We sell bathroom furniture by mail order and have no narrow cabinet for towels and toiletries.
Please design a floor-standing linen cabinet with shelves behind glass and a drawer below them.

1. Volume is 3,000 a year. It is a middle-priced product that should look and feel like traditional timber furniture.
2. It may be at most 500 mm wide and 1,400 mm high, and may reach at most 430 mm from the wall to the front of the handles.
3. It holds four stacks of folded towels, each 280 mm wide, 250 mm deep and 200 mm high. A stack must come straight out without being turned.
4. Two of the shelves can be moved at least 25 mm up and down from their middle setting.
5. Each towel level carries 10 kg and sags no more than 1.5 mm.
6. The drawer takes 5 kg of things up to 90 mm tall and pulls out at least 180 mm.
7. The glass door stays shut by itself and opens with a pull of no more than 30 N.
8. Broken glass must not leave long splinters, and the owner must be able to change the pane.
9. A child of 25 kg standing on the open drawer must not bring the cabinet over. Customers' walls are masonry or timber stud, with skirting boards up to 20 mm thick.
10. It lives in a steamy bathroom on a floor that gets wet. Leave at least 50 mm clear underneath for a mop.
11. The complete cabinet weighs at most 25 kg.
12. It ships flat-packed, with no packed piece longer than 1,100 mm. The buyer puts it together with a screwdriver.

## Design

**Stacking the height**

I start with the towels. Four stacks of 200 mm, with hand room above each, need bays of about 238 mm. With three 12 mm shelves, that makes 988 mm. But the door's catch hangs 16 mm into the top bay, and with the upper shelf raised it would leave a stack only 188 mm. I add 20 mm there, which makes 1,008 mm inside the towel compartment. Below it come a 15 mm deck, a drawer 118 mm high with 2 mm of air above and below, an 18 mm cross rail and 59 mm of free leg, 214 mm in all. A 30 mm top brings the height to 1,252 mm.

Posts running from floor to top would be 1,222 mm long, over the 1,100 mm packing limit. Squeezed to bare towel height they would come to about 1,050 mm and fit, but then nobody could get a hand over a stack. So I split the cabinet just above the drawer: an upper case with 1,008 mm posts stands on a legged base.

Sides of plain board would be simpler, but their sawn edges would stand on a wet floor and swell. I use oak posts and legs of 32 x 40 mm, with thin plywood panels in grooves. The top, deck and shelves are moisture-resistant, oak-faced MDF, with a 1 mm oak band on their visible edges.

**Getting a towel past the door**

Sliding doors need no swing room, but they only ever open half the front. Even at the full 500 mm, two 32 mm posts leave 436 mm, and half of that is 218 mm, too little for a 280 mm stack. One hinged door it is, with 332 mm between the posts. The hinge pins sit 2.5 mm in front of the door's face, so it can swing past 180 degrees.

The door is a mitred oak frame, 36 mm wide and 16 mm thick, round a toughened pane of 948 x 270 x 3 mm. The glass weighs 0.948 x 0.270 x 0.003 x 2,500 = 1.9 kg, and the whole door about 3 kg. Three hinges carry it. Its weight pulls at the top one with only 30 N x 163 / 820 = 6 N, so small screws will do for its weight.

A toughened pane can't be trimmed and may come 2 mm over or under size, so I leave 2 mm at each edge. Soft angle strips take up that room, under fourteen screwed clips. Undo the clips and the pane comes out. The clips stand 3 mm behind the door, 19 mm from the front of the case, so the shelves start at 21 mm.

A magnetic catch under the top holds the door. Rated at 4 kg, it would need about 37 N at the handle, which is too much. I let it close on a 16 mm disc that covers only part of its poles, and estimate 26 N.

**Shelves, and a case that stays square**

For 100 N spread over a 12 mm shelf 332 mm long and 295 mm deep, with MDF at 2,500 MPa, sag is 5 x 100 x 332³ / (384 x 2,500 x 42,480) = 0.45 mm. The top and bottom shelves lie loose on four steel pins each, with three heights 32 mm apart. With no support between front and rear pins, they also bend the other way, by 5 x 100 x 268³ / (384 x 2,500 x 46,900) = 0.2 mm. Creep may double all this, and do worse in steam. Notches keep the loose shelves from sliding off their pins.

The middle shelf is fixed. It ties the long sides together at half height, so the upper case can be lifted onto the base in one piece. The back sits in rebates in the rear posts, and its eight screws keep the case square.

The buyer's structural joints are cam fittings: four at the seam, four under the top, four under the fixed shelf and eight in the base, under its deck and cross rails. A screwdriver locks them, and they can be undone again.

**The drawer and the child**

Wooden runners would swell and stick in steam, so I buy ball slides. A 12 kg pair would carry the drawer's 2 kg and its contents, but the child brings the load to 32 kg, so I take a pair rated at 35 kg. They open 210 mm. Full-extension slides would open about 300 mm, but each extra millimetre gives the child more leverage.

At 210 mm the child exerts 245 N x 0.21 m = 52 Nm. The shut cabinet holds itself down with at most 232 N x 0.165 m = 38 Nm, and with less when it is open. Ballast at the back would have to add at least 14 Nm, or 4.8 kg at 0.3 m, which takes the cabinet over 25 kg. It must be tied to the wall.

A bracket on the top's rear edge and another 50 mm lower on the wall are joined by a ratchet strap. Ignoring the cabinet's own weight, the strap sees 52 / 0.34 = 150 N against its rating of 400 N. Each bracket levers on its screw, which sees about 150 x 12.5 / 7 = 270 N. The 25 mm gap behind the cabinet clears the skirting.

The slides need 12.7 to 13.2 mm a side, so the plywood box is 306.1 mm wide in the 332 mm opening. Two screws at each corner hold it together, and its bottom lies in grooves. The rebates in its sides are gauged from the outer face and leave 8 mm, which keeps variation in sheet thickness out of that gap.

**Making 3,000 a year**

Nearly everything is sawn, grooved and bored on ordinary woodworking machines, with jigs for the dowel holes. The crown moulding is routed in lengths and mitred; its hollow has the radius of a half-inch cutter. Only the glass clip earns a mould: fourteen a cabinet is 42,000 a year. It has a flat underside and 5 degrees of draft. The glazing strip is extruded TPE, cut to length. Glass, pulls, hinges, slides, cams, pins, catch and restraint are bought.

The factory glues up the side frames, top, door frame and drawer front, then sands, stains and lacquers each whole before any fitting goes on. The buyer joins the base's two frames with the cross rails and deck, and the upper sides with the fixed shelf, stands these on the base and locks the cams. The top follows, then the back, shelves and door, then the drawer, once its box is screwed together, and last the wall strap.

**Against the brief**

- *Size:* met. It is 438 mm wide and 1,252 mm high, and reaches 383 mm from the wall to the door pull; 500, 1,400 and 430 mm are allowed.
- *Towels:* met in every setting. The shelves are 296 mm deep. The lowest clearance is 205 mm, with a loose shelf moved toward the fixed one; the upper shelf, when raised, leaves 208 mm below the catch.
- *Movable shelves:* met, 32 mm each way for the 25 asked.
- *Shelf load:* met when new by calculation, with about 0.65 mm on the loose shelves. Creep in steam is to be tested: if it doubles the sag, 1.3 mm leaves little margin. Past 1.5 mm, these shelves need 15 mm boards, which halve the sag. The fixed shelf and the deck sag less.
- *Drawer:* met. It has 106 mm of inside height for things of 90 mm, 210 mm of travel where 180 will do, and slides rated at 35 kg.
- *Door pull:* to be tested; 26 N is an estimate. Above 30 N, the disc must get smaller, and the door must still stay shut by itself.
- *Glass:* met, toughened and held by screws.
- *Child on the drawer:* the strap has margin on paper, but the wall fixing is to be tested, in masonry and in timber stud. There the screw must bite into a stud, and whether 35 mm reaches far enough through the lining has to be worked out. The slides' 35 kg covers the 32 kg of child, contents and drawer. But such ratings are for a spread load, so the slides must be tested with the child's weight on the drawer's front.
- *Damp:* to be tested, above all on the legs, whose end grain stands on the wet floor. If it takes up water, they need plastic glides. The clearance underneath is met at 59 mm, over the 50 asked.
- *Mass:* about 23.7 kg by calculation, but timber can vary by more than the 1.3 kg to spare, so a finished cabinet must be weighed. A carton will take the parcel over 25 kg.
- *Packing:* met; the longest piece is 1,008 mm. Glued up, the base would be a box 214 mm high and the drawer one of 118 mm. So the buyer joins the base's frames with cams and the drawer's sides with screws; the stiffness of both has to be tested.
- *Screwdriver only:* met for the cabinet, missed for a masonry wall, where the plug needs a drilled hole. Will you accept a drill for that hole?
- *Price:* not costed, so a middle price isn't shown.

Some weak spots stay open. The cam bolts have only 11 mm of thread in the legs' end grain; I estimate 1,300 N of hold against 400 N from the cam, and want that tested. The bolt passages leave 2 mm of board above and below in the fixed shelf, and 2 mm below in the deck and cross rails. These must be tested with the cams locked. Threads that fail must be longer; boards that fail need the deeper 12 mm cam, whose bolt sits 8 mm up instead of 6, and at least 16 mm of thickness to take it.

**Keeping the drawer and the door on**

With plain slides, a firm pull can take the drawer past its stops. These have latches that hold it until both release levers are pressed.

The door has no stay, so forcing it past its widest levers on the hinge screws. That is a miss. It needs a stay that stops it short of the post and folds away above the towels as it shuts. The stay's length, its fixings and the load on them still have to be worked out.

The model that follows doesn't have the stay, and that holds up its release for safety.

design.py (build123d, millimetres) builds the pieces and their assembly, and ends with product, the parts list, where each made piece names the folder of its shop programs. Its other words: bodies: what moves as one, the first standing still; joins: how the copies of a body hold; joints: a tree, each at 0 in the pose drawn; holds_by: the pair that keeps a setting, or hand, or load; flexible: thin and springy; stops: copies that meet at the end of a range; order: each copy with the way it comes from, and how far; show: about six seconds of the product at work; in_place: wound, tied or threaded where it sits; carries: the load of its use; yearly: how many are made in a year; spec: the ratings, loads, sizes and flows of such a product. Part 1 of 2:

FILE: design.py
"""Linen cabinet: an upper case with a glazed door, held by cam fittings on a legged base with one drawer, and strapped to the wall."""

import math

from build123d import *


# Case
HEIGHT, INSIDE_W, DEPTH = 1252, 332, 330
BASE_H, LEG_FREE = 214, 59
TOP_T, CROWN_H, OVERHANG = 12, 18, 21
POST_W, POST_D = 32, 40  # posts and legs
EASE = 1  # radius on the edges that a hand meets; the others are broken in sanding and drawn square
WIDTH = INSIDE_W + 2 * POST_W
POST_L = HEIGHT - TOP_T - CROWN_H - BASE_H
SPAN = DEPTH - 2 * POST_D  # between a front and a rear post
CROWN_W, CROWN_FOOT, CROWN_STEP, OVOLO = 19, 4, 1.5, 8
COVE = 12.7 / 2  # the radius of a half-inch core box cutter
BAND, BAND_EASE = 1, 0.8  # oak edge band on the top, deck and shelves, whose cores are cut smaller by it
TOP_W, TOP_D = WIDTH + 2 * OVERHANG, DEPTH + OVERHANG

# Joints
PANEL_T, GROOVE, FIT, PLAY = 6, 6, 0.2, 0.5  # panels, groove depth, side and end play
GROOVE_W = PANEL_T + FIT
DOWEL_D, DOWEL_L, DOWEL_DEEP = 6, 25, 13.5
RAIL_H = 38  # side rails, flush with the posts
INNER_H, INNER_T = 52, 18  # rails behind the side panels
PANEL_X = INNER_T + PANEL_T / 2  # middle of a side panel, from the post's inner face
BACK_Y = 321  # middle of the backs
BACK_REBATE = 15  # in the rear posts; the back is screwed into it and keeps the case square
BACK_SCREW_X = BACK_REBATE / 2  # from the post's inner face
BACK_SCREWS = [POST_L / 2 + 280 * (k - 1.5) for k in range(4)]
DECK_T, CROSS_H = 15, 18
CROSS_DOWELS = (-13, 13)  # either side of the cam's bolt
BOARD_DOWELS = (-96, 0, 96)  # deck and fixed shelf, from the middle of the side

# Dowels in the ends of the side frames' rails: from the rail's outer or lower edge, and from its inner face
SIDE_DOWELS = [(y, 23) for y in (9, 23)]
INNER_DOWELS = [(y, INNER_T / 2) for y in (10, INNER_H - 10)]
DECK_RAIL_DOWELS = [(y, INNER_T / 2) for y, _ in SIDE_DOWELS]  # below the leg's bolt
BOTTOM_DOWELS = INNER_DOWELS[1:]  # above the cam; this rail bears no load, and its whole face is glued to the panel

# Cam fittings 15, at the standard drilling distances of 24 and 34
CAM_D, CAM_H, CAM_AXIS, CAM_SUNK = 15, 12, 8, 3
SHELF_CAM_H, SHELF_CAM_AXIS, SHELF_CAMS = 9, 6, (-64, 64)  # the low cam for a board of 12, under the fixed shelf, the deck and the cross rails
SHORT_BOLT, LONG_BOLT, BOLT_THREAD = 24, 34, 11  # short ones in the legs' upper ends, long ones elsewhere
CAM_TURN = 100  # degrees from open until the track bears on the bolt's head
BOLT_AT = (CAM_SUNK + CAM_AXIS, 16)  # in a post's end, from its inner face and its grooved edge
POST_DOWEL_AT = (23, 30)
BOLT_PASSAGE, BOLT_PILOT = 8, (5, BOLT_THREAD + 1)

# Shelves, heights from the deck
SHELF_T, SHELF_FRONT, SHELF_CORNER = 12, 21, 12
SHELF_Z = [242 + 249 * k for k in range(3)]  # undersides; the middle shelf is fixed
SHELF_D = BACK_Y - PANEL_T / 2 - 1 - SHELF_FRONT
SHELF_RAIL_Z = 469
SHELF_HOLE_Y = SHELF_Z[1] + SHELF_T / 2 - SHELF_RAIL_Z  # the fixed shelf's middle, on its rails
PIN_D, PIN_L, PIN_IN, PIN_COLLAR, PIN_COLLAR_T = 5, 16, 7.5, 7, 1.5  # shelf pin 5 x 16
PIN_Y, PIN_PITCH = 9, 32
NOTCH_W, NOTCH_DEEP = PIN_D + 1, 3  # a loose shelf drops over its pins and can't slide off them
PIN_Z = [z + NOTCH_DEEP - PIN_D / 2 for z in SHELF_Z[::2]]
SHELF_W = INSIDE_W - 2 * PIN_COLLAR_T - 1

# Door
DOOR_OPEN = 104
SIDE_GAP, END_GAP = 3, 2
DOOR_W, DOOR_H, DOOR_T = INSIDE_W - 2 * SIDE_GAP, POST_L - 2 * END_GAP, 16
FRAME_W, REBATE_W, GLASS_T = 36, 10, 3
STRIP_T, STRIP_LEG, SQUEEZE = 2.5, 1, 0.5  # the clips squeeze the glazing strips by a fifth
PANE_ROOM = 2  # to the wood at each edge: a toughened pane may come 2 over or under its size
STRIP_H = GLASS_T + STRIP_T
STRIP_SECTION = [(0, 0), (REBATE_W, 0), (REBATE_W, STRIP_T), (STRIP_LEG, STRIP_T), (PANE_ROOM, STRIP_H),
                 (PANE_ROOM - STRIP_LEG, STRIP_H), (0, STRIP_T)]
REBATE_DEEP, REBATE_Y = STRIP_H - SQUEEZE, FRAME_W - REBATE_W
MITRE_DOWELS = (16, 23)  # from the frame's outer edge
CLIP_D, CLIP_NOSE_D, CLIP_NOSE, CLIP_T, CLIP_DRAFT = 13, 7, 10, 3, 5  # the nose laps the pane by 6.5
CLIP_HOLE, CLIP_SINK = 3.4, 6  # for a wood screw of 3
CLIP_Y = 21  # from the frame's outer edge
STILE_CLIPS = [212 * k for k in range(-2, 3)]
RAIL_CLIPS = [-94, 94]
HINGES = [-410, 0, 410]
HINGE_L, HINGE_T, HINGE_LEAF, KNUCKLE, HINGE_PIN = 40, 1.2, 13, 5, 2.4
HINGE_HOLE_IN, HINGE_HOLES = 7.5, (-13, 13)
PIVOT = (-INSIDE_W / 2 + SIDE_GAP / 2, -KNUCKLE / 2)
DOOR_WIDEST = 180 + 2 * math.degrees(math.atan(KNUCKLE / 2 / (POST_W + SIDE_GAP / 2 - EASE)))  # against the post

STRIKE_D, STRIKE_T, STRIKE_AT = 16, 1.5, (125, 8.5)
CATCH_X, CATCH_L, CATCH_W, CATCH_H, CATCH_BLOCK, CATCH_EAR, CATCH_PROUD = 128, 46, 14, 13, 24, 3, 0.8
CATCH_POLES, CATCH_HOLES = (20, 9), (-17.5, 17.5)
CATCH_Y = DOOR_T + STRIKE_T + (CATCH_W + CATCH_PROUD) / 2  # middle of the housing
PAD_T = 3  # the catch hangs on a pad, not on the top itself, so that both poles meet the disc

# Bow pull, M4 at 96 centres; the door has the same one as the drawer
PULL_FEET, PULL_OUT, PULL_BEND, PULL_D, PULL_GRIP_T = (-48, 48), 25, 12, 9, 6
PULL_THREAD, PULL_TAP_DEEP, PULL_CLEAR = 4, 11, 4.5
WASHER_D, WASHER_BORE, WASHER_T = 9, 4.3, 0.5  # wave washers keep the screws tight as the wood shrinks

# Drawer on ball slides 35 x 300
DRAWER_OUT = 208
SLIDE_H, SLIDE_L, SLIDE_T, SLIDE_INNER_H, SLIDE_BALL, SLIDE_TRAVEL = 35, 300, 1, 27.8, 3.5, 210
SLIDE_GAP = 12.7 + PLAY / 2  # the slide is 12.7 thick and spans up to 13.2; it is drawn spread to the gap
SLIDE_BACK = 2  # behind the facing, so that only the slide's bumper stops the drawer
SLIDE_Z, SLIDE_HOLE = 144, 4.3
SLIDE_LUG = (2, 12, 7.2)  # the two stops that meet when the drawer is out; the drawer's one is a latch
SLIDE_LEVER, SLIDE_LEVER_Y = (40, 5, 1.5), 8  # releases the latch; it runs beside the screw heads
BUMPER_T, BUMPER_NOSE, BUMPER_HEAD, BUMPER_NECK = 3, 12, 25, 23.4  # rubber hold-in bumper at the slide's rear
DIMPLE_D, DIMPLE_AT = 4, 3  # two dimples in the drawer rail's end ride over its head and lie in its neck
CLEAT_SCREWS = (-96, 0, 96)  # from the middle of the side
DRAWER_SCREWS, SLIDE_PINHOLE = (31, 136, 194), 60  # from the rail's front end
FACING_T, FRONT_T, BOX_T, BOX_REBATE = 6, 15, 12, 4
BOX_L = 300
DRAWER_Z = LEG_FREE + CROSS_H + END_GAP
DRAWER_W, DRAWER_H = INSIDE_W - 2 * END_GAP, BASE_H - DECK_T - END_GAP - DRAWER_Z
BOX_W = INSIDE_W - 2 * SLIDE_GAP
BOX_LIP = BOX_T - BOX_REBATE  # gauged from a side's outer face, so that the sheet's thickness stays out of the slide's gap
BOX_END_L = BOX_W - 2 * BOX_LIP
BOTTOM_Z = 9  # middle of the drawer's bottom, over its lower edge
BOX_SCREWS = [(x, DRAWER_H / 2 + z) for x in (FRONT_T / 2, BOX_L - BOX_T / 2) for z in (-33, 33)]
CLEAT_Z = 106  # lower edge of the cleat that carries the slide

# Tip-over restraint: a bracket on the top's rear edge, one below it on the wall, and a strap drawn tight through both
BRACKET_W, BRACKET_H, BRACKET_OUT, BRACKET_T, BRACKET_HOLE = 20, 18, 21, 2, 4.5
WALL_GAP, WALL_DROP = 25, 50  # room for a skirting board; from one bracket down to the other, so that any tilt tightens the strap
STRAP_W, STRAP_T, STRAP_HEAD = 7.6, 1.3, (6, 11, 8)
STRAP_SLOT = (STRAP_T + 1, STRAP_W + 1)
ANCHOR_D, ANCHOR_L, PLUG_D = 4, 35, 6

# Pilot holes: diameter, depth
HINGE_PILOT, SCREW_PILOT, CATCH_PILOT = (1.8, 12), (2.1, 11.5), (2.1, 14)
CLEAT_PILOT, SLIDE_PILOT = (2.8, 16), (2.8, 10)
BACK_PILOT, ANCHOR_PILOT, PAN_CLEAR = (2.1, 15), (3, ANCHOR_L), 3.2

# Sawn panels: length along the grain, width
IN_GROOVE, IN_BOX = GROOVE - PLAY, BOX_REBATE - PLAY
SIDE_PANEL = (POST_L - RAIL_H + IN_GROOVE, SPAN + 2 * IN_GROOVE)
BASE_PANEL = (BASE_H - LEG_FREE - RAIL_H + IN_GROOVE, SPAN + 2 * IN_GROOVE)
BACK = (POST_L - PLAY, INSIDE_W + 2 * (BACK_REBATE - PLAY))
BASE_BACK = (BASE_H - DECK_T - LEG_FREE - CROSS_H - PLAY, INSIDE_W + 2 * IN_GROOVE)
DRAWER_BOTTOM = (BOX_W - 2 * BOX_T + 2 * IN_BOX, BOX_L - FRONT_T - BOX_T + 2 * IN_BOX)

LEFT, RIGHT, FRONT, REAR = -1, 1, -1, 1
CORNERS = [(hand, way) for hand in (LEFT, RIGHT) for way in (FRONT, REAR)]
ON_FLOOR = (Align.CENTER, Align.CENTER, Align.MIN)
ON_EDGE = (Align.CENTER, Align.MIN, Align.MIN)
HANGING = (Align.CENTER, Align.CENTER, Align.MAX)


def bore(holes):
    """Drills (mouth, direction, diameter, depth) holes in the piece that is being built."""
    for at, along, d, deep in holes:
        with Locations(Plane(at, z_dir=along)):
            Cylinder(d / 2, deep, align=ON_FLOOR, mode=Mode.SUBTRACT)


def plough(grooves):
    """Cuts round-ended (start, end, direction, width, depth) grooves in the piece that is being built."""
    for start, end, along, wide, deep in grooves:
        start, end = Vector(start), Vector(end)
        with Locations(Plane((start + end) / 2, x_dir=end - start, z_dir=along)):
            Box((end - start).length, wide, deep, align=ON_FLOOR, mode=Mode.SUBTRACT)
        bore([(at, along, wide, deep) for at in (start, end)])


def corner(hand, way, x=0, y=0, z=0):
    """A place in the case, measured from a post's inner face and grooved edge."""
    return hand * (INSIDE_W / 2 + x), DEPTH / 2 + way * (SPAN / 2 + y), z


# Posts and legs. Origin: at the foot, where the inner face meets the grooved edge.

BACK_FACE = BACK_Y - PANEL_T / 2 - (DEPTH - POST_D)  # the backs' inner face, from a rear post's grooved edge


def panel_groove(hand, way, start, end):
    return [((hand * PANEL_X, 0, start), (hand * PANEL_X, 0, end), (0, way, 0), GROOVE_W, GROOVE)]


def rail_holes(hand, way, z, dowels, up=1):
    return [((hand * x, 0, z + up * y), (0, way, 0), DOWEL_D, DOWEL_DEEP) for y, x in dowels]


def end_holes(hand, way, z, along, bolt):
    return [((hand * x, way * y, z), (0, 0, along), *size)
            for (x, y), size in ((BOLT_AT, bolt), (POST_DOWEL_AT, (DOWEL_D, DOWEL_DEEP)))]


def post_grooves(hand, way):
    return panel_groove(hand, way, 0, POST_L - RAIL_H + GROOVE)


def post_dowels(hand, way):
    return (rail_holes(hand, way, POST_L, SIDE_DOWELS, -1) + rail_holes(hand, way, SHELF_RAIL_Z, INNER_DOWELS)
            + rail_holes(hand, way, 0, BOTTOM_DOWELS))


def post_holes(hand, way):
    face = [(BOLT_AT[1], z, CAM_D, CAM_SUNK + CAM_H + PLAY) for z in (SHORT_BOLT, POST_L - LONG_BOLT)]
    face += [(PIN_Y, z + k * PIN_PITCH, PIN_D, PIN_IN + 2) for z in PIN_Z for k in (-1, 0, 1)]
    if (hand, way) == (LEFT, FRONT):
        face += [(POST_D - HINGE_HOLE_IN, POST_L / 2 + z + dz, *HINGE_PILOT) for z in HINGES for dz in HINGE_HOLES]
    return ([((0, way * y, z), (hand, 0, 0), d, deep) for y, z, d, deep in face]
            + [((hand * BACK_SCREW_X, BACK_FACE, z), (0, -1, 0), *BACK_PILOT) for z in BACK_SCREWS if way == REAR]
            + post_dowels(hand, way) + end_holes(hand, way, 0, 1, (BOLT_PASSAGE, SHORT_BOLT - CAM_D / 4))
            + end_holes(hand, way, POST_L, -1, (BOLT_PASSAGE, LONG_BOLT - CAM_D / 4)))


def leg_grooves(hand, way):
    ends = [(0, BACK_FACE + PANEL_T / 2, z) for z in (LEG_FREE + CROSS_H, BASE_H - DECK_T)]
    back = [(*ends, (hand, 0, 0), GROOVE_W, GROOVE)] if way == REAR else []
    return panel_groove(hand, way, BASE_H, LEG_FREE + RAIL_H - GROOVE) + back


def leg_dowels(hand, way):
    return (rail_holes(hand, way, LEG_FREE, SIDE_DOWELS) + rail_holes(hand, way, CLEAT_Z, INNER_DOWELS)
            + rail_holes(hand, way, BASE_H - INNER_H, DECK_RAIL_DOWELS))


def leg_holes(hand, way):
    return ([((0, way * POST_D / 2 + y, LEG_FREE + CROSS_H / 2), (hand, 0, 0), DOWEL_D, DOWEL_DEEP) for y in CROSS_DOWELS]
            + [((0, way * POST_D / 2, LEG_FREE + SHELF_CAM_AXIS), (hand, 0, 0), *BOLT_PILOT)]
            + leg_dowels(hand, way) + end_holes(hand, way, BASE_H, -1, BOLT_PILOT))


def upright(hand, way, length, grooves, holes, rebated=False):
    with BuildPart() as post:
        with BuildSketch():
            with Locations((hand * POST_W / 2, way * POST_D / 2)):
                RectangleRounded(POST_W, POST_D, EASE)
            if rebated:
                with Locations((0, BACK_FACE)):
                    Rectangle(2 * BACK_REBATE, POST_D, align=(Align.CENTER, Align.MIN), mode=Mode.SUBTRACT)
        extrude(amount=length)
        plough(grooves(hand, way))
        bore(holes(hand, way))
    return post.part


def make_front_post_left():
    return upright(LEFT, FRONT, POST_L, post_grooves, post_holes)


def make_rear_post_left():
    return upright(LEFT, REAR, POST_L, post_grooves, post_holes, rebated=True)


def make_front_post_right():
    return upright(RIGHT, FRONT, POST_L, post_grooves, post_holes)


def make_rear_post_right():
    return upright(RIGHT, REAR, POST_L, post_grooves, post_holes, rebated=True)


def make_front_leg_left():
    return upright(LEFT, FRONT, BASE_H, leg_grooves, leg_holes)


def make_rear_leg_left():
    return upright(LEFT, REAR, BASE_H, leg_grooves, leg_holes)


def make_front_leg_right():
    return upright(RIGHT, FRONT, BASE_H, leg_grooves, leg_holes)


def make_rear_leg_right():
    return upright(RIGHT, REAR, BASE_H, leg_grooves, leg_holes)


# Rails: along x, the inner face on z = 0.

def rail_ends(dowels):
    return [((end * SPAN / 2, y, z), (-end, 0, 0), DOWEL_D, DOWEL_DEEP) for end in (-1, 1) for y, z in dowels]


def face_holes(xs, y, size):
    return [((x, y, 0), (0, 0, 1), *size) for x in xs]


def dowelled_ends(ys, z):
    return [((hand * INSIDE_W / 2, y, z), (-hand, 0, 0), DOWEL_D, DOWEL_DEEP) for hand in (LEFT, RIGHT) for y in ys]


RAIL_GROOVE = [((-SPAN / 2, RAIL_H, PANEL_X), (SPAN / 2, RAIL_H, PANEL_X), (0, -1, 0), GROOVE_W, GROOVE)]
SIDE_RAIL_HOLES, BOTTOM_RAIL_HOLES = rail_ends(SIDE_DOWELS), rail_ends(BOTTOM_DOWELS)
SHELF_RAIL_HOLES = (rail_ends(INNER_DOWELS) + face_holes(BOARD_DOWELS, SHELF_HOLE_Y, (DOWEL_D, DOWEL_DEEP))
                    + face_holes(SHELF_CAMS, SHELF_HOLE_Y, BOLT_PILOT))
DECK_RAIL_HOLES = (rail_ends(DECK_RAIL_DOWELS) + face_holes(BOARD_DOWELS, INNER_H - DECK_T / 2, (DOWEL_D, DOWEL_DEEP))
                   + face_holes(SHELF_CAMS, INNER_H - DECK_T + SHELF_CAM_AXIS, BOLT_PILOT))
CLEAT_HOLES = rail_ends(INNER_DOWELS) + face_holes(CLEAT_SCREWS, SLIDE_Z - CLEAT_Z, CLEAT_PILOT)


def frame_rail(high, thick, holes, grooves=()):
    with BuildPart() as rail:
        with BuildSketch(Plane.YZ):
            RectangleRounded(high, thick, EASE, align=Align.MIN)
        extrude(amount=SPAN / 2, both=True)
        plough(grooves)
        bore(holes)
    return rail.part


def make_side_rail():
    return frame_rail(RAIL_H, POST_W, SIDE_RAIL_HOLES, RAIL_GROOVE)


def make_bottom_rail():
    return frame_rail(INNER_H, INNER_T, BOTTOM_RAIL_HOLES)


def make_shelf_rail():
    return frame_rail(INNER_H, INNER_T, SHELF_RAIL_HOLES)


def make_deck_rail():
    return frame_rail(INNER_H, INNER_T, DECK_RAIL_HOLES)


def make_slide_cleat():
    return frame_rail(INNER_H, INNER_T, CLEAT_HOLES)


CROSS_RAIL_HOLES = dowelled_ends(CROSS_DOWELS, CROSS_H / 2)


def make_cross_rail():
    with BuildPart() as rail:
        with BuildSketch(Plane.YZ):
            RectangleRounded(POST_D, CROSS_H, EASE, align=(Align.CENTER, Align.MIN))
        extrude(amount=INSIDE_W / 2, both=True)
        bore(CROSS_RAIL_HOLES + RAIL_CAM_BORES + RAIL_PASSAGES)
    return rail.part


# Panels and boards

def panel(length, wide, holes=()):
    with BuildPart() as sheet:
        Box(length, wide, PANEL_T, align=(Align.MIN, Align.CENTER, Align.CENTER))
        bore(holes)
    return sheet.part


def make_side_panel():
    return panel(*SIDE_PANEL)


def make_base_panel():
    return panel(*BASE_PANEL)


BACK_HOLES = [((z, hand * (INSIDE_W / 2 + BACK_SCREW_X), PANEL_T / 2), (0, 0, -1), PAN_CLEAR, PANEL_T)
              for hand in (LEFT, RIGHT) for z in BACK_SCREWS]


def make_back():
    return panel(*BACK, BACK_HOLES)


def make_base_back():
    return panel(*BASE_BACK)


DECK_HOLES = dowelled_ends([DEPTH / 2 + y for y in BOARD_DOWELS], DECK_T / 2)
SHELF_DOWEL_HOLES = dowelled_ends([DEPTH / 2 + y - SHELF_FRONT for y in BOARD_DOWELS], SHELF_T / 2)


def cam_joints(ys):
    """The bores for low cams under a board or rail between the sides, and the passages for their bolts."""
    joints = [(hand, y) for hand in (LEFT, RIGHT) for y in ys]
    return ([((hand * (INSIDE_W / 2 - LONG_BOLT), y, 0), (0, 0, 1), CAM_D, SHELF_CAM_H + PLAY) for hand, y in joints],
            [((hand * INSIDE_W / 2, y, SHELF_CAM_AXIS), (-hand, 0, 0), BOLT_PASSAGE, LONG_BOLT - CAM_D / 4) for hand, y in joints])


RAIL_CAM_BORES, RAIL_PASSAGES = cam_joints([0])
DECK_CAM_BORES, DECK_PASSAGES = cam_joints([DEPTH / 2 + y for y in SHELF_CAMS])
SHELF_CAM_BORES, SHELF_PASSAGES = cam_joints([DEPTH / 2 + y - SHELF_FRONT for y in SHELF_CAMS])
SHELF_NOTCHES = [(*[Vector(corner(*c, x, PIN_Y)) - (0, SHELF_FRONT) for x in (0, PIN_IN - PIN_L)], (0, 0, 1), NOTCH_W, NOTCH_DEEP)
                 for c in CORNERS]


def make_deck():
    with BuildPart() as deck:
        with Locations((0, BAND, 0)):
            Box(INSIDE_W, DEPTH - BAND, DECK_T, align=ON_EDGE)
        bore(DECK_HOLES + DECK_CAM_BORES + DECK_PASSAGES)
    return deck.part


def shelf_plan(wide, inset):
    with BuildSketch() as plan:
        with Locations((0, inset)):
            Rectangle(wide - 2 * inset, SHELF_D - inset, align=(Align.CENTER, Align.MIN))
        fillet(plan.vertices().group_by(Axis.Y)[0], SHELF_CORNER - inset)
    return plan.sketch


def shelf(wide, notches=(), holes=()):
    with BuildPart() as board:
        extrude(shelf_plan(wide, BAND), amount=SHELF_T)
        plough(notches)
        bore(holes)
    return board.part


def make_shelf():
    return shelf(SHELF_W, notches=SHELF_NOTCHES)


def make_fixed_shelf():
    return shelf(INSIDE_W, holes=SHELF_DOWEL_HOLES + SHELF_CAM_BORES + SHELF_PASSAGES)


# Top: a slab, glued on a sub-top that takes the cam bolts; the crown hides the sub-top's edges.

ANCHOR_HOLE = [((0, DEPTH, BRACKET_H / 2), (0, -1, 0), *ANCHOR_PILOT)]

SUB_TOP_HOLES = ([(corner(*c, *BOLT_AT), (0, 0, 1), *BOLT_PILOT) for c in CORNERS]
                 + [(corner(*c, *POST_DOWEL_AT), (0, 0, 1), DOWEL_D, DOWEL_DEEP) for c in CORNERS]
                 + [((CATCH_X + x, CATCH_Y, 0), (0, 0, 1), *CATCH_PILOT) for x in CATCH_HOLES])
PAD_HOLES = [((x, 0, 0), (0, 0, -1), PAN_CLEAR, PAD_T) for x in CATCH_HOLES]


def make_top():
    with BuildPart() as top:
        with Locations((0, BAND, 0)):
            Box(TOP_W - 2 * BAND, TOP_D - BAND, TOP_T, align=ON_EDGE)
    return top.part


def make_sub_top():
    with BuildPart() as board:
        Box(WIDTH, DEPTH, CROWN_H, align=ON_EDGE)
        bore(SUB_TOP_HOLES + ANCHOR_HOLE)
    return board.part


def make_catch_pad():
    with BuildPart() as pad:
        Box(CATCH_L, CATCH_W - 1, PAD_T, align=HANGING)
        bore(PAD_HOLES)
    return pad.part

def crown(length, mitred_ends):
    waist = (CROWN_FOOT + OVOLO, CROWN_STEP + OVOLO)
    lip = (waist[0] + COVE, waist[1] + COVE)
    with BuildPart() as moulding:
        with BuildSketch(Plane.YZ):
            with BuildLine():
                Polyline(lip, (CROWN_W, lip[1]), (CROWN_W, CROWN_H), (0, CROWN_H), (0, 0), (CROWN_FOOT, 0), (CROWN_FOOT, CROWN_STEP))
                RadiusArc((CROWN_FOOT, CROWN_STEP), waist, -OVOLO)
                RadiusArc(waist, lip, COVE)
            make_face()
        extrude(amount=length / 2 + CROWN_W, both=True)
        for end in (-1, 1):
            split(bisect_by=Plane((end * length / 2, 0, 0), z_dir=(-end, end in mitred_ends, 0)))
    return moulding.part


def make_crown_front():
    return crown(WIDTH, (-1, 1))


def make_crown_left():
    return crown(DEPTH, (-1,))


def make_crown_right():
    return crown(DEPTH, (1,))


# Mitred frames: each member lies along x, its outer edge on y = 0 and its front on z = 0.

def mitre(length):
    for end in (-1, 1):
        split(bisect_by=Plane((end * length / 2, 0, 0), z_dir=(-end, -1, 0)))


def mitred(length, thick):
    with BuildPart() as strip:
        with BuildSketch(Plane.YZ):
            RectangleRounded(FRAME_W, thick, EASE, align=Align.MIN)
        extrude(amount=length / 2, both=True)
        mitre(length)
    return strip.part


def mitre_holes(length):
    return [((end * (length / 2 - y), y, DOOR_T / 2), (-end, -1, 0), DOWEL_D, DOWEL_DEEP) for end in (-1, 1) for y in MITRE_DOWELS]


def back_holes(xs, y, size):
    return [((x, y, DOOR_T), (0, 0, -1), *size) for x in xs]


HINGE_SCREWS = [x + dx for x in HINGES for dx in HINGE_HOLES]
STILE_HOLES = mitre_holes(DOOR_H) + back_holes(STILE_CLIPS, CLIP_Y, SCREW_PILOT)
HINGE_STILE_HOLES = STILE_HOLES + back_holes(HINGE_SCREWS, HINGE_HOLE_IN, HINGE_PILOT)
PULL_STILE_HOLES = STILE_HOLES + back_holes(PULL_FEET, FRAME_W / 2, (PULL_CLEAR, DOOR_T))
DOOR_BOTTOM_HOLES = mitre_holes(DOOR_W) + back_holes(RAIL_CLIPS, CLIP_Y, SCREW_PILOT)
DOOR_TOP_HOLES = DOOR_BOTTOM_HOLES + back_holes(STRIKE_AT[:1], STRIKE_AT[1], SCREW_PILOT)


def door_member(length, holes):
    with BuildPart() as member:
        add(mitred(length, DOOR_T))
        with Locations((0, REBATE_Y, DOOR_T - REBATE_DEEP)):  # rebate for the pane
            Box(length, REBATE_W, REBATE_DEEP, align=ON_EDGE, mode=Mode.SUBTRACT)
        bore(holes)
    return member.part


def make_hinge_stile():
    return door_member(DOOR_H, HINGE_STILE_HOLES)


def make_pull_stile():
    return door_member(DOOR_H, PULL_STILE_HOLES)


def make_door_bottom_rail():
    return door_member(DOOR_W, DOOR_BOTTOM_HOLES)


def make_door_top_rail():
    return door_member(DOOR_W, DOOR_TOP_HOLES)


def glazing_strip(length):
    """A soft angle: one leg leans on the pane's edge and folds back for a large pane; the clips press the other on its margin."""
    with BuildPart() as strip:
        with BuildSketch(Plane.YZ):
            Polygon(*STRIP_SECTION, align=None)
        extrude(amount=length / 2, both=True)
        mitre(length)
    return strip.part


def make_stile_strip():
    return glazing_strip(DOOR_H - 2 * REBATE_Y)


def make_rail_strip():
    return glazing_strip(DOOR_W - 2 * REBATE_Y)


def make_glass_clip():
    with BuildPart() as clip:
        with BuildSketch():
            flank = math.degrees(math.asin((CLIP_D - CLIP_NOSE_D) / 2 / CLIP_NOSE))
            with BuildLine():  # the nose reaches over the pane
                heel = CenterArc((0, 0), CLIP_D / 2, 180 - flank, 180 + 2 * flank)
                nose = CenterArc((0, CLIP_NOSE), CLIP_NOSE_D / 2, flank, 180 - 2 * flank)
                Line(heel @ 1, nose @ 0)
                Line(nose @ 1, heel @ 0)
            make_face()
        extrude(amount=CLIP_T, taper=CLIP_DRAFT)
        fillet(clip.edges().group_by(Axis.Z)[-1], EASE)
        with Locations((0, 0, CLIP_T)):
            CounterSinkHole(CLIP_HOLE / 2, CLIP_SINK / 2, counter_sink_angle=90)
    return clip.part


# Drawer: a plywood box; the facing frame is glued on its front board.

def make_facing_rail():
    return mitred(DRAWER_W, FACING_T)


def make_facing_stile():
    return mitred(DRAWER_H, FACING_T)


FRONT_HOLES = [((x, DRAWER_H / 2, FRONT_T), (0, 0, -1), PULL_CLEAR, FRONT_T) for x in PULL_FEET]


def bottom_groove(length, thick):
    return [((-length / 2, BOTTOM_Z, thick), (length / 2, BOTTOM_Z, thick), (0, 0, -1), GROOVE_W, BOX_REBATE)]


def drawer_rebates(hand):
    """The x of each end of a side, and the width of its rebate."""
    return [(hand * BOX_L / 2, FRONT_T), (-hand * BOX_L / 2, BOX_T)]


def drawer_pilots(hand):
    return ([((hand * (BOX_L / 2 - SLIDE_BACK - x), SLIDE_Z - DRAWER_Z, 0), (0, 0, 1), *SLIDE_PILOT) for x in DRAWER_SCREWS]
            + [((hand * (BOX_L / 2 - x), y, 0), (0, 0, 1), PAN_CLEAR, BOX_LIP) for x, y in BOX_SCREWS])


def end_pilots(thick):
    return [((end * BOX_END_L / 2, y, thick / 2), (-end, 0, 0), *SCREW_PILOT) for end in (-1, 1) for _, y in BOX_SCREWS[:2]]


def box_wall(length, thick, holes, rebates=()):
    with BuildPart() as wall:
        Box(length, DRAWER_H, thick, align=ON_EDGE)
        for x, wide in rebates:
            with Locations((x, 0, thick - BOX_REBATE)):
                Box(2 * wide, DRAWER_H, BOX_REBATE, align=ON_EDGE, mode=Mode.SUBTRACT)
        plough(bottom_groove(length, thick))
        bore(holes)
    return wall.part


def make_drawer_front():
    return box_wall(BOX_END_L, FRONT_T, FRONT_HOLES + end_pilots(FRONT_T))


def make_drawer_back():
    return box_wall(BOX_END_L, BOX_T, end_pilots(BOX_T))


def make_drawer_side_left():
    return box_wall(BOX_L, BOX_T, drawer_pilots(LEFT), drawer_rebates(LEFT))


def make_drawer_side_right():
    return box_wall(BOX_L, BOX_T, drawer_pilots(RIGHT), drawer_rebates(RIGHT))


def make_drawer_bottom():
    return panel(*DRAWER_BOTTOM)


# Bought parts

def turned(outline, recess=None):
    """A round part from its (radius, z) outline; recess: the size of the cross in the head's top."""
    with BuildPart() as part:
        with BuildSketch(Plane.XZ):
            Polygon((0, outline[0][1]), *outline, (0, outline[-1][1]), align=None)
        revolve(axis=Axis.Z)
        if recess:
            with Locations((0, 0, outline[-1][1])):
                for turn in (0, 90):
                    Box(recess, recess / 5, recess / 3, rotation=(0, 0, turn), align=HANGING, mode=Mode.SUBTRACT)
    return part.part


def make_wood_screw(d, length):
    return turned([(0.1, -length), (d / 2, 1.2 * d - length), (d / 2, -d / 2), (d, 0)], d)


def make_pan_screw(d, length, head, high, point):
    tip = 0.1 * d if point > d / 2 else d / 2 - point
    return turned([(tip, -length), (d / 2, point - length), (d / 2, 0), (head / 2, 0), (head / 2, high / 2),
                   (0.44 * head, 0.8 * high), (head / 3, high)], d)


def make_pull():
    """Round at the feet, and oval in the grip."""
    x, rise = PULL_FEET[1], PULL_OUT - PULL_BEND
    with BuildPart() as pull:
        with BuildLine(Plane.XZ) as bend:
            CenterArc((x - PULL_BEND, rise), PULL_BEND, 0, 90)
        with BuildSketch(Plane((x, 0, rise), x_dir=(0, 1, 0), z_dir=(0, 0, 1))) as foot:
            Circle(PULL_D / 2)
        with BuildSketch(Plane((x - PULL_BEND, 0, PULL_OUT), x_dir=(0, 1, 0), z_dir=(-1, 0, 0))) as grip:
            Ellipse(PULL_D / 2, PULL_GRIP_T / 2)
        sweep(path=bend.line, multisection=True)
        extrude(foot.sketch, amount=-rise)
        extrude(grip.sketch, amount=x - PULL_BEND)
        mirror(about=Plane.YZ)
        bore(face_holes(PULL_FEET, 0, (PULL_THREAD, PULL_TAP_DEEP)))
    return pull.part


def make_band(length, high):
    """Straight edge band along x, its glued face on y = 0."""
    with BuildPart() as band:
        Box(length, BAND, high, align=(Align.CENTER, Align.MAX, Align.MIN))
        fillet(band.edges().filter_by(Axis.X).group_by(Axis.Y)[0], BAND_EASE)
    return band.part


def make_shelf_band(wide, notches=(), holes=()):
    """It runs round the front and both sides, and is notched or bored together with its shelf."""
    with BuildPart() as band:
        extrude(shelf_plan(wide, 0), amount=SHELF_T)
        fillet(band.edges().filter_by(Plane.XY).filter_by_position(Axis.Y, 0, SHELF_D - BAND), BAND_EASE)
        extrude(shelf_plan(wide, BAND), amount=SHELF_T, mode=Mode.SUBTRACT)
        plough(notches)
        bore(holes)
    return band.part


def make_washer():
    with BuildPart() as washer:
        Cylinder(WASHER_D / 2, WASHER_T, align=ON_FLOOR)
        Hole(WASHER_BORE / 2)
    return washer.part


def make_dowel():
    r, end = (DOWEL_D - 0.1) / 2, DOWEL_L / 2  # 6 over its flutes; drawn plain, with their room for glue
    return turned([(r - 1, -end), (r, 1 - end), (r, end - 1), (r - 1, end)])


def make_shelf_pin():
    r, out = PIN_D / 2, PIN_L - PIN_IN
    return turned([(r - 0.5, -PIN_IN), (r, 0.5 - PIN_IN), (r, 0), (PIN_COLLAR / 2, 0), (PIN_COLLAR / 2, PIN_COLLAR_T),
                   (r, PIN_COLLAR_T), (r, out - 0.5), (r - 0.5, out)])


def make_cam_bolt(length):
    under = length - 4.1  # the face that the cam pulls on
    return turned([(2, -BOLT_THREAD), (3.1, 2 - BOLT_THREAD), (3.1, 0), (3.75, 0), (3.75, 1.5), (3, 1.5), (3, under - 5),
                   (2, under - 4), (2, under), (3.4, under + 0.5), (3.4, under + 1.7), (2.6, under + 2.5)], 4)


def make_cam(high, axis):
    track, off_centre, roof, neck, mouth = 5, 1.1, high / 4, 4.6, 7.4
    with BuildPart() as cam:
        Cylinder((CAM_D - FIT) / 2, high, align=HANGING)  # it turns in the standard bore of 15
        bore([((off_centre, 0, -roof), (0, 0, -1), 2 * track, high), ((0, 0, -axis), (1, 0, 0), mouth, CAM_D)])
        with BuildSketch(Plane.XZ):  # slot for the bolt's neck
            with Locations((CAM_D * 0.45, -axis)):
                Rectangle(CAM_D / 2, neck)
        revolve(axis=Axis.Z, revolution_arc=200, mode=Mode.SUBTRACT)
        with Locations((CAM_D / 2, 0, -axis)):  # the mouth is open below
            Box(CAM_D, mouth, high, align=HANGING, mode=Mode.SUBTRACT)
        for turn in (0, 90):  # cross slot for the driver
            Box(7.5, 1.3, roof - 0.8, rotation=(0, 0, turn), align=HANGING, mode=Mode.SUBTRACT)
    return cam.part


def make_pane():
    less = 2 * (REBATE_Y + PANE_ROOM)
    with BuildPart() as pane:
        Box(DOOR_W - less, DOOR_H - less, GLASS_T, align=ON_FLOOR)
    return pane.part


def hinge_leaf(side, reach, knuckles):
    """Drawn shut, the pin along z and the leaves toward +y."""
    x, start, pitch = side * (SIDE_GAP - HINGE_T) / 2, KNUCKLE / 2 + FIT, HINGE_L / 3
    with BuildPart() as leaf:
        with Locations((x, start, 0)):
            Box(HINGE_T, reach - start, HINGE_L, align=(Align.CENTER, Align.MIN, Align.CENTER))
        for k in knuckles:
            long = pitch if k else pitch - 0.1
            with Locations((0, 0, k * pitch)):
                Cylinder(KNUCKLE / 2, long)
            with Locations((x, start / 2, k * pitch)):
                Box(HINGE_T, start, long)
    return leaf.part


def make_hinge_post_leaf():
    with BuildPart() as leaf:
        add(hinge_leaf(-1, KNUCKLE / 2 + HINGE_LEAF, (-1, 1)))
        fillet(leaf.edges().filter_by(Axis.X).group_by(Axis.Y)[-1], 2.5)
        Cylinder(HINGE_PIN / 2, HINGE_L)
        with Locations(*[Plane((HINGE_T - SIDE_GAP / 2, KNUCKLE / 2 + HINGE_HOLE_IN, z), z_dir=(1, 0, 0)) for z in HINGE_HOLES]):
            CounterSinkHole(1.4, 2.5, HINGE_T, counter_sink_angle=90)
    return leaf.part


def make_hinge_door_leaf():
    back = KNUCKLE / 2 + DOOR_T + HINGE_T
    with BuildPart() as leaf:
        add(hinge_leaf(1, back, (0,)))
        with Locations((SIDE_GAP / 2, back, 0)):  # cranked round onto the door's back
            Box(HINGE_LEAF, HINGE_T, HINGE_L, align=(Align.MIN, Align.MAX, Align.CENTER))
        fillet(leaf.edges().filter_by(Axis.Y).group_by(Axis.X)[-1], 2.5)
        fillet(leaf.edges().filter_by(Axis.Z).group_by(Axis.Y)[-1].sort_by(Axis.X)[0], HINGE_T)
        Cylinder(HINGE_PIN / 2 + 0.03, HINGE_L, mode=Mode.SUBTRACT)
        with Locations(*[Plane((SIDE_GAP / 2 + HINGE_HOLE_IN, back, z), z_dir=(0, 1, 0)) for z in HINGE_HOLES]):
            CounterSinkHole(1.4, 2.5, HINGE_T, counter_sink_angle=90)
    return leaf.part


def make_strike():
    with BuildPart() as disc:
        Cylinder(STRIKE_D / 2, STRIKE_T, align=ON_FLOOR)
        chamfer(disc.edges().group_by(Axis.Z)[-1], 0.4)
        with Locations((0, 0, STRIKE_T)):
            CounterSinkHole(1.6, 3, counter_sink_angle=90)
    return disc.part


def make_catch_magnet():
    wide, high = CATCH_POLES
    with BuildPart() as magnet:
        with Locations((0, -(CATCH_W + CATCH_PROUD) / 2, -CATCH_H / 2)):
            Box(wide, CATCH_W - 2, high, align=(Align.CENTER, Align.MIN, Align.CENTER))
            Box(wide, CATCH_PROUD, high - 3, align=(Align.CENTER, Align.MIN, Align.CENTER), mode=Mode.SUBTRACT)  # two poles
        with Locations((0, 0, -CATCH_H / 2)):
            Box(wide + 2, 3, high)  # ears that keep it in the housing
    return magnet.part


def make_catch_housing():
    with BuildPart() as housing:
        with BuildSketch():
            RectangleRounded(CATCH_L, CATCH_W - CATCH_PROUD, 3)
            with Locations(*[(x, 0) for x in CATCH_HOLES]):
                SlotOverall(6, 3.5, rotation=90, mode=Mode.SUBTRACT)
        extrude(amount=-CATCH_EAR)
        Box(CATCH_BLOCK, CATCH_W - CATCH_PROUD, CATCH_H, align=HANGING)
        fillet(housing.edges().filter_by(Axis.Y).group_by(Axis.Z)[0], 1)
        add(make_catch_magnet(), mode=Mode.SUBTRACT)
    return housing.part


def slide_rail(high, web, lip, length, holes):
    """A channel from x = 0 back to -length, with a ball track in each flange."""
    inward = math.copysign(SLIDE_T, lip - web)
    with BuildPart() as rail:
        with BuildSketch(Plane.YZ) as section:
            with Locations((0, (web + lip) / 2)):
                Rectangle(high, abs(lip - web))
            fillet(section.vertices().group_by(Axis.Y)[0 if web < lip else -1], 1.5)
            with Locations((0, (web + lip) / 2 + inward)):
                Rectangle(high - 2 * SLIDE_T, abs(lip - web), mode=Mode.SUBTRACT)
            with Locations(*BALL_ROWS):
                Circle(SLIDE_BALL / 2 + 0.05 * (web > lip), mode=Mode.SUBTRACT)
        extrude(amount=-length)
        with BuildSketch(Plane.XY.offset(web)):
            with Locations(*[(-x, 0) for x in holes]):
                Circle(SLIDE_HOLE / 2)
            with Locations(*[(-x - 17, 0) for x in holes[:2]]):  # to set the height
                SlotOverall(9, SLIDE_HOLE, rotation=90)
        extrude(amount=inward, mode=Mode.SUBTRACT)
    return rail.part


BALL_ROWS = [(side * (SLIDE_H + SLIDE_INNER_H - 2 * SLIDE_T) / 4, 5.8) for side in (-1, 1)]
DIMPLES = [(BUMPER_T + DIMPLE_AT - SLIDE_L, side * (BUMPER_NECK + DIMPLE_D) / 2) for side in (-1, 1)]
CABINET_SCREWS = [DEPTH / 2 + y - FACING_T - SLIDE_BACK for y in CLEAT_SCREWS]  # from the rail's front end


def make_slide_cabinet_rail():
    with BuildPart() as rail:
        add(slide_rail(SLIDE_H, 0, SLIDE_GAP - 0.8, SLIDE_L, CABINET_SCREWS))
        with BuildSketch(Plane.YZ.offset(-5)):  # the rows of caged balls, as bars
            with Locations(*BALL_ROWS):
                Circle(SLIDE_BALL / 2)
        extrude(amount=-SLIDE_L / 4)
        with Locations((SLIDE_T / 2 - SLIDE_L, 0, 0)):  # tab that carries the bumper
            Box(SLIDE_T, SLIDE_INNER_H, SLIDE_GAP - 2, align=ON_FLOOR)
        Box(*SLIDE_LUG, align=(Align.MAX, Align.CENTER, Align.MIN))
    return rail.part


def make_slide_drawer_rail():
    with BuildPart() as rail:
        add(slide_rail(SLIDE_INNER_H, SLIDE_GAP, 3.2, SLIDE_L - BUMPER_T, DRAWER_SCREWS))
        with BuildSketch(Plane.XY.offset(SLIDE_GAP - SLIDE_T)):
            with Locations(*DIMPLES):
                Circle(DIMPLE_D / 2)
            Rectangle(2 * SLIDE_L, SLIDE_INNER_H - SLIDE_T, mode=Mode.INTERSECT)
        extrude(amount=-5)
        with Locations((-SLIDE_TRAVEL - SLIDE_LUG[0], 0, SLIDE_GAP)):
            Box(*SLIDE_LUG, align=(Align.MAX, Align.CENTER, Align.MAX))
        with Locations((-SLIDE_TRAVEL - 2 * SLIDE_LUG[0], SLIDE_LEVER_Y, SLIDE_GAP - SLIDE_T)):
            Box(*SLIDE_LEVER, align=(Align.MIN, Align.CENTER, Align.MAX))
        bore([((-DRAWER_OUT - CABINET_SCREWS[0], 0, SLIDE_GAP), (0, 0, -1), 10, SLIDE_T)])  # access to the first cabinet screw
        bore([((-SLIDE_PINHOLE, 0, SLIDE_GAP), (0, 0, -1), 2.5, SLIDE_T)])
    return rail.part


def make_slide_bumper():
    with BuildPart() as bumper:
        with BuildSketch(Plane.XY.offset(SLIDE_T)):
            with Locations((BUMPER_T - SLIDE_L, 0)):
                Rectangle(BUMPER_T - SLIDE_T, SLIDE_INNER_H, align=(Align.MAX, Align.CENTER))
                Rectangle(BUMPER_NOSE, BUMPER_HEAD, align=(Align.MIN, Align.CENTER))
            chamfer(vertices().group_by(Axis.X)[-1], 2)  # lead-in
            with Locations(*DIMPLES):
                Circle(DIMPLE_D / 2, mode=Mode.SUBTRACT)
        extrude(amount=SLIDE_GAP - 2 - SLIDE_T)
    return bumper.part


def make_bracket():
    """The back of its screwed leg lies on y = 0; the slotted leg stands out along +y, on z = 0."""
    with BuildPart() as bracket:
        with BuildSketch(Plane.YZ) as section:
            Rectangle(BRACKET_OUT, BRACKET_T, align=Align.MIN)
            Rectangle(BRACKET_T, BRACKET_H, align=Align.MIN)
            fillet(section.vertices().sort_by_distance((0, 0))[0], BRACKET_T)
        extrude(amount=BRACKET_W / 2, both=True)
        with Locations((0, WALL_GAP / 2, 0)):
            Box(*STRAP_SLOT, BRACKET_T, align=ON_FLOOR, mode=Mode.SUBTRACT)
        with Locations(Plane((0, BRACKET_T, BRACKET_H / 2), z_dir=(0, 1, 0))):
            CounterSinkHole(BRACKET_HOLE / 2, ANCHOR_D, BRACKET_T, counter_sink_angle=90)
    return bracket.part

def make_wall_strap():
    """A loop down through both brackets' slots, and up again beside them."""
    wide, high = BRACKET_W / 2 + STRAP_T, WALL_DROP + 2 * (BRACKET_T + STRAP_T)
    with BuildPart() as strap:
        with BuildSketch(Plane.XZ):
            with Locations((wide / 2, 0)):
                RectangleRounded(wide + STRAP_T, high, STRAP_T + PLAY)
                RectangleRounded(wide - STRAP_T, high - 2 * STRAP_T, PLAY, mode=Mode.SUBTRACT)
        extrude(amount=STRAP_W / 2, both=True)
        with Locations((wide, 0, 0)):  # ratchet head
            Box(*STRAP_HEAD, align=(Align.MIN, Align.CENTER, Align.CENTER))
        with Locations((wide + STRAP_T, 0, 0)):
            Box(STRAP_HEAD[0], *STRAP_SLOT[::-1], align=(Align.MIN, Align.CENTER, Align.CENTER), mode=Mode.SUBTRACT)
    return strap.part


def make_wall_plug():
    with BuildPart() as plug:
        Cylinder(PLUG_D / 2, 5 * PLUG_D, align=HANGING)
        Hole(ANCHOR_PILOT[0] / 2)
    return plug.part


def place(at, z_dir, x_dir=None):
    return Plane(at, x_dir=x_dir, z_dir=z_dir).location


def mouths(holes):
    """The place of a fastener in each hole: at the mouth, z pointing out."""
    return [place(at, -Vector(along)) for at, along, _, _ in holes]


def frame(centre, wide, high):
    """The places of a mitred frame's bottom, left, top and right member."""
    return [centre * Rot(0, 0, 90 * k) * Pos(0, -(wide if k % 2 else high) / 2) for k in range(4)]


CASE_TOP = BASE_H + POST_L
CAMS = [(corner(hand, way, CAM_SUNK, BOLT_AT[1], z), (-hand, 0, 0), (0, 0, to_bolt))  # a cam's face, its way out, and the way to its bolt
        for z, to_bolt in ((BASE_H + SHORT_BOLT, -1), (CASE_TOP - LONG_BOLT, 1)) for hand, way in CORNERS]
LOW_CAMS = [((x, SHELF_FRONT + y, BASE_H + SHELF_Z[1]), (0, 0, -1), (math.copysign(1, x), 0, 0)) for (x, y, _), *_ in SHELF_CAM_BORES]
BASE_CAMS = [((x, start + y, z), (0, 0, -1), (math.copysign(1, x), 0, 0)) for bores, start, z in
             ((DECK_CAM_BORES, 0, BASE_H - DECK_T), (RAIL_CAM_BORES, POST_D / 2, LEG_FREE), (RAIL_CAM_BORES, DEPTH - POST_D / 2, LEG_FREE))
             for (x, y, _), *_ in bores]

SWING = Pos(*PIVOT) * Rot(0, 0, -DOOR_OPEN) * Pos(-PIVOT[0], -PIVOT[1])

if __name__ == "__main__":
    sides = [place((hand * INSIDE_W / 2, DEPTH / 2, 0), (hand, 0, 0), (0, hand, 0)) for hand in (LEFT, RIGHT)]
    door = SWING * place((0, 0, BASE_H + POST_L / 2), (0, 1, 0), (-1, 0, 0))
    door_bottom, hinge_stile, door_top, pull_stile = frame(door, DOOR_W, DOOR_H)
    clips = [member * Pos(x, CLIP_Y, DOOR_T) for member, xs in
             ((hinge_stile, STILE_CLIPS), (pull_stile, STILE_CLIPS), (door_bottom, RAIL_CLIPS), (door_top, RAIL_CLIPS)) for x in xs]
    in_rebate = Pos(0, REBATE_Y, DOOR_T + SQUEEZE) * Rot(0, 180, 0)
    hinges = [Pos(*PIVOT, BASE_H + POST_L / 2 + z) for z in HINGES]
    strike = door_top * Pos(*STRIKE_AT, DOOR_T)
    catch = Pos(CATCH_X, CATCH_Y, CASE_TOP - PAD_T)
    cross_rails = [Pos(0, y, LEG_FREE) for y in (POST_D / 2, DEPTH - POST_D / 2)]
    deck, fixed_shelf = Pos(0, 0, BASE_H - DECK_T), Pos(0, SHELF_FRONT, BASE_H + SHELF_Z[1])
    drawer = Pos(0, FACING_T - DRAWER_OUT, DRAWER_Z)
    drawer_front = drawer * place((0, 0, 0), (0, 1, 0), (-1, 0, 0))
    facing = frame(drawer_front * Pos(0, DRAWER_H / 2, -FACING_T), DRAWER_W, DRAWER_H)
    box_sides = [drawer * place((hand * BOX_W / 2, BOX_L / 2, 0), (-hand, 0, 0), (0, -hand, 0)) for hand in (LEFT, RIGHT)]
    slides = [place((hand * INSIDE_W / 2, FACING_T + SLIDE_BACK, SLIDE_Z), (-hand, 0, 0), (0, -1, 0)) for hand in (LEFT, RIGHT)]
    pull_seats = [(pull_stile * Pos(0, FRAME_W / 2), DOOR_T), (drawer_front * Pos(0, DRAWER_H / 2), FRONT_T)]
    top, back = Pos(0, -OVERHANG, HEIGHT - TOP_T), place((0, BACK_Y, BASE_H), (0, 1, 0), (0, 0, 1))
    loose_shelves = [Pos(0, SHELF_FRONT, BASE_H + z) for z in SHELF_Z[::2]]
    anchor, wall = Pos(0, DEPTH, CASE_TOP), Pos(0, DEPTH + WALL_GAP, CASE_TOP - WALL_DROP) * Rot(180, 0, 0)
    in_bracket = place((0, BRACKET_T, BRACKET_H / 2), (0, 1, 0))

    side_rail, bottom_rail, shelf_rail = make_side_rail(), make_bottom_rail(), make_shelf_rail()
    deck_rail, cleat, cross_rail = make_deck_rail(), make_slide_cleat(), make_cross_rail()
    side_panel, base_panel, loose_shelf = make_side_panel(), make_base_panel(), make_shelf()
    facing_rail, facing_stile, clip, pull = make_facing_rail(), make_facing_stile(), make_glass_clip(), make_pull()
    stile_strip, rail_strip = make_stile_strip(), make_rail_strip()
    shelf_band, side_band = make_shelf_band(SHELF_W, SHELF_NOTCHES), make_band(TOP_D - BAND, TOP_T)
    dowel, pin = make_dowel(), make_shelf_pin()
    cam, low_cam = make_cam(CAM_H, CAM_AXIS), make_cam(SHELF_CAM_H, SHELF_CAM_AXIS)
    short_bolt, long_bolt = make_cam_bolt(SHORT_BOLT), make_cam_bolt(LONG_BOLT)
    bracket, anchor_screw = make_bracket(), make_wood_screw(ANCHOR_D, ANCHOR_L)
    post_leaf, door_leaf = make_hinge_post_leaf(), make_hinge_door_leaf()
    cabinet_rail, drawer_rail, bumper = make_slide_cabinet_rail(), make_slide_drawer_rail(), make_slide_bumper()
    hinge_screw, clip_screw = make_wood_screw(2.5, 12), make_wood_screw(3, 12)
    cleat_screw, slide_screw = [make_pan_screw(4, length, 7.5, 1.8, 3.2) for length in (16, 10)]
    pan_screw, pull_screw, washer = make_pan_screw(2.9, 19, 5.5, 2.4, 2.3), make_pan_screw(4, 25, 8, 3.1, 0.45), make_washer()

    assembly = Compound(children=[
        Pos(corner(LEFT, FRONT)) * make_front_leg_left(),  # Front leg left-1
        Pos(corner(LEFT, REAR)) * make_rear_leg_left(),  # Rear leg left-1
        Pos(corner(RIGHT, FRONT)) * make_front_leg_right(),  # Front leg right-1
        Pos(corner(RIGHT, REAR)) * make_rear_leg_right(),  # Rear leg right-1
        *[side * Pos(0, LEG_FREE) * side_rail for side in sides],  # Side rail
        *[side * Pos(0, CLEAT_Z) * cleat for side in sides],  # Slide cleat
        *[side * Pos(0, BASE_H - INNER_H) * deck_rail for side in sides],  # Deck rail
        *[side * Pos(0, BASE_H, PANEL_X) * Rot(0, 0, -90) * base_panel for side in sides],  # Base panel
        *[at * cross_rail for at in cross_rails],  # Cross rail
        place((0, BACK_Y, LEG_FREE + CROSS_H), (0, 1, 0), (0, 0, 1)) * make_base_back(),  # Base back-1
        deck * make_deck(),  # Deck-1
        deck * Pos(0, BAND) * make_band(INSIDE_W, DECK_T),  # Deck band-1
        *[at * mouth * dowel for at in cross_rails for mouth in mouths(CROSS_RAIL_HOLES)],  # Rail dowel
        *[deck * mouth * dowel for mouth in mouths(DECK_HOLES)],  # Deck dowel
        *[deck * place(at, along) * long_bolt for at, along, *_ in DECK_PASSAGES],  # Base bolt
        *[rail * place(at, along) * long_bolt for at, along, *_ in RAIL_PASSAGES for rail in cross_rails],  # Base bolt
        *[place(*at) * Rot(0, 0, -CAM_TURN) * low_cam for at in BASE_CAMS],  # Base cam
        Pos(corner(LEFT, FRONT, z=BASE_H)) * make_front_post_left(),  # Front post left-1
        Pos(corner(LEFT, REAR, z=BASE_H)) * make_rear_post_left(),  # Rear post left-1
        Pos(corner(RIGHT, FRONT, z=BASE_H)) * make_front_post_right(),  # Front post right-1
        Pos(corner(RIGHT, REAR, z=BASE_H)) * make_rear_post_right(),  # Rear post right-1
        *[side * Pos(0, CASE_TOP) * Rot(0, 0, 180) * side_rail for side in sides],  # Side rail
        *[side * Pos(0, BASE_H) * bottom_rail for side in sides],  # Bottom rail
        *[side * Pos(0, BASE_H + SHELF_RAIL_Z) * shelf_rail for side in sides],  # Shelf rail
        *[side * Pos(0, BASE_H, PANEL_X) * Rot(0, 0, 90) * side_panel for side in sides],  # Side panel
        *[Pos(corner(*c)) * mouth * dowel for c in CORNERS for mouth in mouths(leg_dowels(*c))],  # Leg dowel
        *[Pos(corner(*c, z=BASE_H)) * mouth * dowel for c in CORNERS for mouth in mouths(post_dowels(*c))],  # Frame dowel
        back * make_back(),  # Back-1
        *[back * mouth * pan_screw for mouth in mouths(BACK_HOLES)],  # Back screw
        fixed_shelf * make_fixed_shelf(),  # Fixed shelf-1
        fixed_shelf * make_shelf_band(INSIDE_W, holes=SHELF_DOWEL_HOLES + SHELF_PASSAGES),  # Fixed shelf band-1
        *[fixed_shelf * mouth * dowel for mouth in mouths(SHELF_DOWEL_HOLES)],  # Shelf dowel
        *[fixed_shelf * place(at, along) * long_bolt for at, along, *_ in SHELF_PASSAGES],  # Shelf bolt
        *[place(*at) * Rot(0, 0, -CAM_TURN) * low_cam for at in LOW_CAMS],  # Shelf cam
        *[at * loose_shelf for at in loose_shelves],  # Shelf
        *[at * shelf_band for at in loose_shelves],  # Shelf band
        *[place(corner(hand, way, 0, PIN_Y, BASE_H + z), (-hand, 0, 0)) * pin for z in PIN_Z for hand, way in CORNERS],  # Shelf pin
        *[Pos(corner(*c, *BOLT_AT, BASE_H)) * short_bolt for c in CORNERS],  # Leg bolt
        *[place(corner(*c, *BOLT_AT, CASE_TOP), (0, 0, -1)) * long_bolt for c in CORNERS],  # Top bolt
        *[Pos(corner(*c, *POST_DOWEL_AT, z)) * dowel for z in (BASE_H, CASE_TOP) for c in CORNERS],  # Post dowel
